We supply single-use plasticware to cell culture labs. Customers working in safety cabinets find full-length pipettes awkward to hold upright, and want a short serological pipette of 5 mL.

1. Quantity is 5 million a year. This is a cheap throwaway product, and price decides most orders.
2. It measures 5 mL to a zero mark, within 2%. The scale runs from the 1 mL level (marked 4) up to zero, then 3 mL beyond (marked -3), in 0.1 mL steps at least 1.5 mm apart. Numerals, legend and colour code are separate artwork.
3. Overall length is at most 260 mm. It must reach the floor of a 15 mL tube, 118 mm down through a 14.5 mm mouth.
4. It fits common pipette controllers. Their silicone nose narrows from 9.3 to 4.3 mm over 22 mm. The mouth end must be smooth and 7.7 to 8.2 mm across for at least 15 mm, and seat with no more than 20 N.
5. Droplets must not reach the controller. Whatever stops them must stay put under 30 kPa of suction or blow-out. An overdraw of 1 mL past the top mark must stay clear of it.
6. With 5 kPa of suction it fills to zero within 5 s. It holds 8 mL for 30 s without dripping.
7. It survives 3 N sideways at the tip while held in a controller, and a 20 N push along its axis.
8. It weighs no more than 7 g, since all of it becomes waste.
9. The liquid must be easy to see. Contents are water, buffers and culture media. It is sterilised by radiation in its wrapper, and stored and used from -20 to +50 °C.
10. We are a laboratory plastics maker with moulding, extrusion, printing, cutting, joining and clean-room packing. Outside firms supply tooling, machining, rubber, sheet, porous media and sterilisation.

The designer's answer:

**What nine millilitres in 260 mm allows**

The tube must hold 8 mL to the top mark and 1 mL of overdraw. The bore sets both the length and the spacing of the scale.

A 7 mm bore needs 234 mm for 9 mL. A mouth end of about 27 mm brings that to 261 mm, before the tip has tapered at all. A 9.5 mm bore is short enough, but its 0.1 mL steps are only 1.41 mm apart.

I take a mean bore of 8.25 mm. Its area is 53.5 mm², so 1 mL is 18.7 mm and a step is 1.87 mm. The outside is 10 mm, which passes a 14.5 mm tube mouth easily. The wall is then 0.85 to 0.9 mm. A 1.2 mm wall on the same bore would bring the pipette to about 7.8 g, over the limit.

**Why it cannot be one moulding**

A one-piece pipette would be wide inside along most of its length and narrow at both ends, so a core could not come out. Moulding barrel and tip together would free the core, but it would be over 200 mm long, about 25 diameters, and steadied at its far end only by a thin pilot in the orifice.

I split the body into a straight barrel, a tip and a mouthpiece. The barrel is open at both ends, so two core pins of 85 mm can meet in the middle and steady each other.

Extruded tube, cut and printed, is the close rival for the barrel. Its bore needs no taper. But the cut ends need cleaning, and the print must be registered to the end of each tube. A moulded barrel leaves the tool with its ends and all 71 ticks already in place, ready for ink. I choose moulding and accept the long cores.

**A bore with almost no draft**

A usual draft of 0.5 degree would change the bore by 1.5 mm over each 85 mm pin and spoil an even scale. I allow 0.1 mm: 8.3 mm at the ends and 8.2 mm at the middle. At about 0.5% shrinkage the tube closes on the pin by 0.04 mm, so the pin runs free after some 35 mm of stroke. The pins must be polished, and drawn while the mould halves still hold the tube.

The tip's inside holds 0.795 mL, so the 4 mark stands 4.8 mm up the barrel, where the total reaches 1 mL. Zero follows at 79.6 mm and -3 at 135.7 mm. With the tapered bore, the contents to those marks come to 4.999 and 7.98 mL.

**Ticks that do not crack the tube**

Each tick is a groove 0.1 mm deep with a root radius of 0.15 mm. Whole marks from 4 to 0 run 270 degrees round the tube, so the user can sight the level square on. The mould halves part to each side of the short tenth marks.

With 3 N at the tip, bending at the -3 mark is 3 × 173 = 520 N mm. On a section modulus of 52 mm³ that is 10 MPa. The groove raises it by about 1 + 2√(0.1/0.15) = 2.6 times, to 26 MPa. Polystyrene breaks at about 45 MPa.

**Clear resin, joined without glue**

Barrel, tip and mouthpiece are medical polystyrene: clear, cheap, stiff, and suited to watery liquids and radiation. Polypropylene is tougher but hazy. Solvent bonding could leave residue and craze the resin, so both joints are ultrasonic welds, which work best with the same resin on each side.

Both end pieces carry a ridge 0.3 mm high that meets the middle of the barrel's wall. A spigot with 0.15 mm of play at its root centres each piece. The ridge crest is only 2.9 mm², against 12 mm² or more under the welding horn, so the melting starts at the ridge.

**Tip and orifice**

The tip tapers from 9 mm at its neck to 3.2 mm at the end, with walls of about 0.9 to 1.05 mm ahead of the flange. A 10 mm flange gives the horn a flat land. The short spigot is funnelled inside so that the barrel drains into the neck.

The orifice is 1.4 mm. At the zero mark the column takes 1.15 kPa of the 5 kPa suction. The remaining 3.85 kPa drives 0.6 × 1.54 mm² × 2.8 m/s = 2.6 mL/s, or about 2 s for 5 mL before the filter's resistance. A 1.0 mm orifice would take nearly 4 s, leaving little for the filter. A wider one holds its liquid surface less firmly when the pipette hangs full.

**Mouth end and filter**

The stem tapers from 8.15 to 7.8 mm over 19 mm, inside the range the controllers accept. The gate and parting line sit behind the lip at the weld, away from this sealing surface.

A filter plug pressed straight into the barrel could be blown down into the sample. I put it in the mouthpiece instead, on a floor with a 3.5 mm air hole. The plug is firm bonded polyolefin fibre, entered as foam in the program, 6.5 mm across and 10 mm long, cut square from rod. The bore narrows to 5.6 mm at the floor and squeezes the plug by 11 to 14%. At 30 kPa, suction pulls with 0.03 × 26.4 = 0.8 N. I estimate the grip at 2.2 N.

The nose narrows to the stem's size about 6.5 mm in. With the stem 13 mm deep, the rubber grips its last 7 mm. There a 3 N side load gives 3 × 223 = 669 N mm on 33 mm³, or 20 MPa. The stem's root sees 16 MPa, plus a local rise at its 0.3 mm corner radius.

**Order of assembly**

1. Mould and gauge the barrel, then ink the ticks.
2. Weld on the tip, then the mouthpiece.
3. Test both welds with air while the bore is still open.
4. Push the plug in from the mouth until it seats.
5. Inspect, wrap and irradiate.

**Check against the brief**

1. Price: not costed. Three moulds and two welds have to pay for themselves over 5 million a year. The price per piece must be worked out, beside that of an extruded barrel, before the moulds are ordered.
2. Scale: met, with 1.87 mm steps. Accuracy: 4.999 mL by design; delivered volume to be tested by weighing. A bore 0.045 mm oversize would give 5.05 mL, so the pins are lapped to size after the first samples.
3. Length: met, 230 mm with the weld ridges whole and about 229.4 mm once they melt flat. Tube access: met, 10 mm at the widest for the 14.5 mm mouth, and about 217 mm clear of the controller's nose for the 118 mm depth.
4. Mouth end: met, 7.8 to 8.15 mm over more than 18 mm. Seating push: about 12 N estimated, to be tested.
5. Overdraw: met, with room for about 1.6 mL below the mouthpiece. Droplet stopping and plug grip: to be tested. At 70 kPa the pull would be 1.8 N, close to the estimated grip.
6. Filling time: to be tested with the plug in. Holding: to be tested; a leak in either weld makes the pipette drip.
7. Side load: to be tested, because the welds and the stem's corner are not proven by the sums. Axial push: to be tested at the welds; the plain sections are safe, with 0.8 MPa in the barrel wall and about 6 MPa on the tip's small end face. With both ends steadied, the tube buckles only at about π² × 3000 × 263 / 230² = 147 N. Users should push from the plain 34 mm above the scale, since pushing from low down bends the tube and can snap the stem.
8. Mass: met, about 6 g.
9. Clarity and contents: met by the choice of resin. Radiation: polystyrene takes it; the plug's grip afterwards is to be tested. Temperature: 50 °C is well below softening; brittleness and plug grip at -20 °C are to be tested.

Two moulding risks remain. The barrel's draft is far below normal, and the mouthpiece's collar is 2 mm thick beside much thinner walls, so it may sink. Trial mouldings must settle both before release; if the collar sinks, its wall has to be thinned. The gap round the tip's spigot, about 2 mm³ in all, can also trap liquid where the weld's melt does not fill it. Cut samples must show it filled, or the spigot's play has to be reduced.

design.py (build123d, millimetres) builds the pieces and their assembly, and ends with product, the parts list, where each made piece names the folder of its shop programs. Its other words: bodies: what moves as one, the first standing still; joins: how the copies of a body hold; order: each copy with the way it comes from, and how far; yearly: how many are made in a year; spec: the ratings, loads, sizes and flows of such a product.

FILE: design.py
"""Short serological pipette, 5 mL: a graduated barrel, a welded tip and mouthpiece, and a filter plug."""
import math

from build123d import *
from build123d.topology import SkipClean


LENGTH = 230
DRAFT = 1  # on the short faces of tip and mouthpiece; stem and bores have their own taper, over 0.5 degree

BARREL_D, BARREL_LENGTH = 10, 170
BORE = 8.25  # the mean, which the scale is worked from
# The bore narrows from each end to the middle, above the 0 mark, where its two core pins meet. The taper is over twice
# what the tube shrinks, so the pins come free, and an even scale still reads true within 0.02 mL
BORE_TAPER = 0.1
END_BORE, WAIST_BORE, WAIST_X = BORE + BORE_TAPER / 2, BORE - BORE_TAPER / 2, BARREL_LENGTH / 2

# Ultrasonic joint, alike at both ends of the barrel
SPIGOT_D = END_BORE - 0.15  # at its root; the ridge's inward melt fills the gap round it
RIDGE_D = (BARREL_D + BORE) / 2  # the energy director meets the middle of the barrel's wall
RIDGE_HEIGHT, RIDGE_ROOT, RIDGE_CREST = 0.3, 0.5, 0.1  # as moulded; it melts flat in the weld

# Tip
TIP_LENGTH = 37.2  # from the orifice to the weld face of the flange
END_D, END_R = 3.2, 0.4
CONE_D, CONE_LENGTH = 8.6, 28
NECK_D, BLEND_R = 9, 40
FLANGE_LENGTH, NECK_R = 1.2, 0.1  # the flange's flat front is the land for the welding horn
TIP_SPIGOT, TIP_LEAD = 1, 0.1
FUNNEL_D, FUNNEL_LENGTH = 7.6, 0.5  # the spigot's end drains the barrel into the neck
ORIFICE_D, CONE_BORE, NECK_BORE = 1.4, 6.75, 6.95

# Mouthpiece
MOUTH_LENGTH = LENGTH - TIP_LENGTH - BARREL_LENGTH - 2 * RIDGE_HEIGHT
LIP_LENGTH = 0.6  # the ring at the seam, as wide as the barrel
COLLAR_D, COLLAR_LENGTH = 9.8, 3.2
STEM_ROOT_D, STEM_END_D = 8.15, 7.8  # serological pipette mouth end, 8.0: wedges in a controller's rubber nose
CORNER_R, RIM_R = 0.3, 0.1
MOUTH_BORE, SEAT_D = 6.1, 5.6  # the bore narrows from the mouth to the plug's seat
MOUTH_CHAMFER = 0.5  # leads the plug in
MOUTH_SPIGOT, MOUTH_LEAD = 3.7, 0.6
STOP_D, STOP_LENGTH = 6.8, 1.1  # the pierced floor that the plug sits on
AIR_HOLE_D = 3.5

# Filter plug
PLUG_LENGTH = 10
PLUG_D = 6.5

# Graduation: 4 to 0 and on to -3 mL, by tenths. An arc runs round the barrel, in degrees from +z toward -y
MAIN_ML, EXTRA_ML = 4, 3
TICK_DEPTH, TICK_R = 0.1, 0.15  # moulded in and inked, with a round root that keeps the notch mild
TENTH_ARC, HALF_ARC = (-20, 20), (-60, 60)
WHOLE_ARC = (-135, 135)
EXTRA_HALF_ARC, EXTRA_WHOLE_ARC = (-20, 60), (-20, 95)

# Places, from the orifice
FLANGE_X = TIP_LENGTH - FLANGE_LENGTH
SPIGOT_X = TIP_LENGTH + TIP_SPIGOT
BARREL_X = TIP_LENGTH + RIDGE_HEIGHT
MOUTH_X = LENGTH - MOUTH_LENGTH
PLUG_X = MOUTH_X - MOUTH_SPIGOT
AXIS_Z = BARREL_D / 2
ROLL = 20


def half_section(*stations):
    """Half the section of a round body about X, from (x, diameter) stations."""
    Polygon((stations[-1][0], 0), *[(x, d / 2) for x, d in reversed(stations)], (stations[0][0], 0), align=None)


def drafted(d, length):
    """What is left of a diameter after that length of draft."""
    return d - 2 * length * math.tan(math.radians(DRAFT))


def corner(sketch, x, d):
    return sketch.vertices().sort_by_distance((x, d / 2, 0))[0]


def energy_director(x, way):
    """The weld ridge on the face at x; way is 1 or -1 along X."""
    with BuildPart() as ridge:
        with BuildSketch():
            with Locations((x, RIDGE_D / 2)):
                Polygon((0, -way * RIDGE_ROOT / 2), (way * RIDGE_HEIGHT, -way * RIDGE_CREST / 2),
                        (way * RIDGE_HEIGHT, way * RIDGE_CREST / 2), (0, way * RIDGE_ROOT / 2), align=None)
        revolve(axis=Axis.X)
    return ridge.part


def tip_room():
    """The inside of the tip, which holds most of the last millilitre."""
    with BuildPart() as room:
        with BuildSketch() as section:
            half_section((0, ORIFICE_D), (CONE_LENGTH, CONE_BORE),
                         (SPIGOT_X - FUNNEL_LENGTH, NECK_BORE), (SPIGOT_X, FUNNEL_D))
            fillet(corner(section, CONE_LENGTH, CONE_BORE), BLEND_R)
        revolve(axis=Axis.X)
    return room.part


def make_tip():
    with BuildPart() as tip:
        with BuildSketch() as section:
            half_section((0, END_D), (CONE_LENGTH, CONE_D), (FLANGE_X, NECK_D),
                         (FLANGE_X, BARREL_D), (TIP_LENGTH, drafted(BARREL_D, FLANGE_LENGTH)),
                         (TIP_LENGTH, SPIGOT_D), (SPIGOT_X, drafted(SPIGOT_D, TIP_SPIGOT)))
            fillet(corner(section, 0, END_D), END_R)
            fillet(corner(section, CONE_LENGTH, CONE_D), BLEND_R)
            fillet(corner(section, FLANGE_X, NECK_D), NECK_R)
            chamfer(corner(section, SPIGOT_X, SPIGOT_D), TIP_LEAD)
        revolve(axis=Axis.X)
        add(energy_director(TIP_LENGTH, 1))
        add(tip_room(), mode=Mode.SUBTRACT)
    return tip.part


def mouth_room():
    """The inside of the mouthpiece: air hole, floor, tapered bore and lead-in."""
    floor_x = -MOUTH_SPIGOT
    with BuildPart() as room:
        with BuildSketch() as section:
            half_section((floor_x - STOP_LENGTH, AIR_HOLE_D), (floor_x, drafted(AIR_HOLE_D, -STOP_LENGTH)),
                         (floor_x, SEAT_D), (MOUTH_LENGTH - MOUTH_CHAMFER, MOUTH_BORE),
                         (MOUTH_LENGTH, MOUTH_BORE + 2 * MOUTH_CHAMFER))
            fillet(corner(section, floor_x, SEAT_D), CORNER_R)
        revolve(axis=Axis.X)
    return room.part


def make_mouthpiece():
    guide = MOUTH_SPIGOT - MOUTH_LEAD
    with BuildPart() as mouthpiece:
        with BuildSketch() as section:
            half_section((-MOUTH_SPIGOT - STOP_LENGTH, drafted(STOP_D, STOP_LENGTH)), (-MOUTH_SPIGOT, STOP_D),
                         (-guide, drafted(SPIGOT_D, guide)), (0, SPIGOT_D),
                         (0, drafted(BARREL_D, LIP_LENGTH)), (LIP_LENGTH, BARREL_D),
                         (LIP_LENGTH, COLLAR_D), (COLLAR_LENGTH, drafted(COLLAR_D, COLLAR_LENGTH - LIP_LENGTH)),
                         (COLLAR_LENGTH, STEM_ROOT_D), (MOUTH_LENGTH, STEM_END_D))
            fillet([corner(section, -MOUTH_SPIGOT, STOP_D), corner(section, COLLAR_LENGTH, STEM_ROOT_D)], CORNER_R)
            fillet(corner(section, MOUTH_LENGTH, STEM_END_D), RIM_R)
        revolve(axis=Axis.X)
        add(energy_director(0, -1))
        add(mouth_room(), mode=Mode.SUBTRACT)
    return mouthpiece.part


def tick_rows():
    """(x of the first from the barrel's tip end, pitch, count, arc) for each row of like ticks.
    The 4 mark stands where the welded tip and the bore together hold 1 mL."""
    bore_area = math.pi * BORE ** 2 / 4
    ml = round(1000 / bore_area, 1)
    four = round(TIP_SPIGOT + (1000 - tip_room().volume) / bore_area, 1)
    zero = four + MAIN_ML * ml
    return [*[(four + tenth * ml / 10, ml / 2, 2 * (MAIN_ML + EXTRA_ML), TENTH_ARC) for tenth in (1, 2, 3, 4)],
            (four, ml, MAIN_ML + 1, WHOLE_ARC),
            (four + ml / 2, ml, MAIN_ML, HALF_ARC),
            (zero + ml / 2, ml, EXTRA_ML, EXTRA_HALF_ARC),
            (zero + ml, ml, EXTRA_ML, EXTRA_WHOLE_ARC)]


def tick_groove(start, end):
    """One round groove at x = 0."""
    with BuildPart() as groove:
        with BuildSketch(Plane.XZ.rotated((start, 0, 0))):
            with Locations((0, BARREL_D / 2 - TICK_DEPTH + TICK_R)):
                Circle(TICK_R)
        revolve(axis=Axis.X, revolution_arc=end - start)
    return groove.part


def barrel_room():
    """The inside of the barrel."""
    with BuildPart() as room:
        with BuildSketch():
            half_section((0, END_BORE), (WAIST_X, WAIST_BORE), (BARREL_LENGTH, END_BORE))
        revolve(axis=Axis.X)
    return room.part


def make_barrel():
    # The skin is one true cylinder, kept in twelve strips so that it meshes round between the ticks
    skin = Wire([Edge.make_circle(BARREL_D / 2, Plane.YZ, a, a + 30) for a in range(0, 360, 30)])
    with BuildPart() as barrel, SkipClean():
        extrude(Face(skin), amount=BARREL_LENGTH, dir=(1, 0, 0), clean=False)
        add(barrel_room(), mode=Mode.SUBTRACT)
        for x, pitch, count, arc in tick_rows():
            groove = tick_groove(*arc)
            with Locations(*[(x + i * pitch, 0, 0) for i in range(count)]):
                add(groove, mode=Mode.SUBTRACT)
    return barrel.part


def make_filter_plug():
    with BuildPart() as plug:
        with BuildSketch(Plane.YZ):
            Circle(PLUG_D / 2)
        extrude(amount=PLUG_LENGTH)
    return plug.part


if __name__ == "__main__":
    assembly = Compound(children=[
        Location((BARREL_X, 0, AXIS_Z), (-ROLL, 0, 0)) * make_barrel(),  # Barrel-1
        Location((0, 0, AXIS_Z)) * make_tip(),  # Tip-1
        Location((MOUTH_X, 0, AXIS_Z)) * make_mouthpiece(),  # Mouthpiece-1
        Location((PLUG_X, 0, AXIS_Z)) * make_filter_plug(),  # Filter plug-1
    ])

GRIP = [MOUTH_X - 20, 0, AXIS_Z]  # the plain barrel between scale and collar
NOSE_TOUCH, NOSE_SEAT = 6.5, 13  # depths at which the stem meets the controller's nose, and is snug in it

product = {
    "name": "Short serological pipette, 5 mL",
    "yearly": 5000000,
    "pieces": {
        "Barrel": {"folder": "barrel", "material": "PS medical", "finish": "clear"},
        "Tip": {"folder": "tip", "material": "PS medical", "finish": "clear"},
        "Mouthpiece": {"folder": "mouthpiece", "material": "PS medical", "finish": "clear"},
        "Filter plug": {"folder": "filter_plug", "material": "foam", "finish": "white plastic"},
    },
    "bodies": {"pipette": ["Barrel-1", "Tip-1", "Mouthpiece-1", "Filter plug-1"]},
    "joins": [
        # Ultrasonic welds, drawn before their ridges melt: each seam then closes by the ridge's height
        ["Tip-1", "Barrel-1", "weld"],
        ["Mouthpiece-1", "Barrel-1", "weld"],
        ["Filter plug-1", "Mouthpiece-1", "press"],  # its floor takes the blow-out, friction alone the suction
    ],
    "order": [
        {"put": ["Barrel-1"]},
        {"put": ["Tip-1"], "from": [-1, 0, 0], "travel": 10},
        {"put": ["Mouthpiece-1"], "from": [1, 0, 0], "travel": 10},
        {"put": ["Filter plug-1"], "from": [1, 0, 0], "travel": 30},
    ],
    "spec": {
        "size": [LENGTH, BARREL_D, BARREL_D],
        "grams": 6,
        "mates": [["Mouthpiece-1", "serological pipette"]],
        "wetted": ["Tip-1", "Barrel-1"],
        "meets": ["water"],  # also media and buffers, and irradiation in its wrapper
        "range_c": [-20, 50],
        "bar": 0.3,
        "flows": [
            {"of": "water", "bar": 0.02, "in": [0.5, 0, AXIS_Z], "out": [PLUG_X - 5, 0, AXIS_Z], "bore": 1},
            {"of": "air", "bar": 0.3, "in": [LENGTH - 1, 0, AXIS_Z], "out": [0.5, 0, AXIS_Z], "bore": 1},
        ],
        "loads": [
            {"on": "Mouthpiece-1", "newtons": 20, "way": [-1, 0, 0], "at": [LENGTH, 0, AXIS_Z]},
            {"on": "Tip-1", "newtons": 3, "way": [0, 0, -1], "at": [0, 0, AXIS_Z]},  # leant on a flask's neck
            {"in": "Barrel-1", "bar": 0.3},
        ],
        # The controller, which fills and empties it, is not drawn; its nose is taken as 2 MPa rubber, friction 0.7
        "acts": [
            {"act": "lift", "mate": "bench", "from": 0, "to": 80, "grip": "Barrel-1", "at": GRIP,
             "by": ["weight"], "curve": [[0, 0.06], [80, 0.06]], "source": "worked"},
            {"act": "push into controller nose", "mate": "nose", "from": 0, "to": NOSE_SEAT,
             "grip": "Barrel-1", "at": GRIP, "by": ["the controller's silicone nose, stretched by the stem"],
             "curve": [[0, 0.06], [NOSE_TOUCH, 0.06], [9, 2], [11, 6], [NOSE_SEAT, 12]], "source": "worked"},
            {"act": "turn scale into view", "mate": "nose", "from": 0, "to": 180,
             "grip": "Barrel-1", "at": GRIP, "by": ["friction of the stem in the silicone nose"],
             "curve": [[0, 0], [5, 42], [10, 35], [180, 35]], "source": "worked"},
            {"act": "pull out of controller nose", "mate": "nose", "from": NOSE_SEAT, "to": 0,
             "grip": "Barrel-1", "at": GRIP, "by": ["friction of the stem in the silicone nose"],
             "curve": [[NOSE_SEAT, 0], [12.5, 9], [11, 4.5], [9, 1.5], [NOSE_TOUCH, 0], [0, 0]], "source": "worked"},
        ],
    },
}
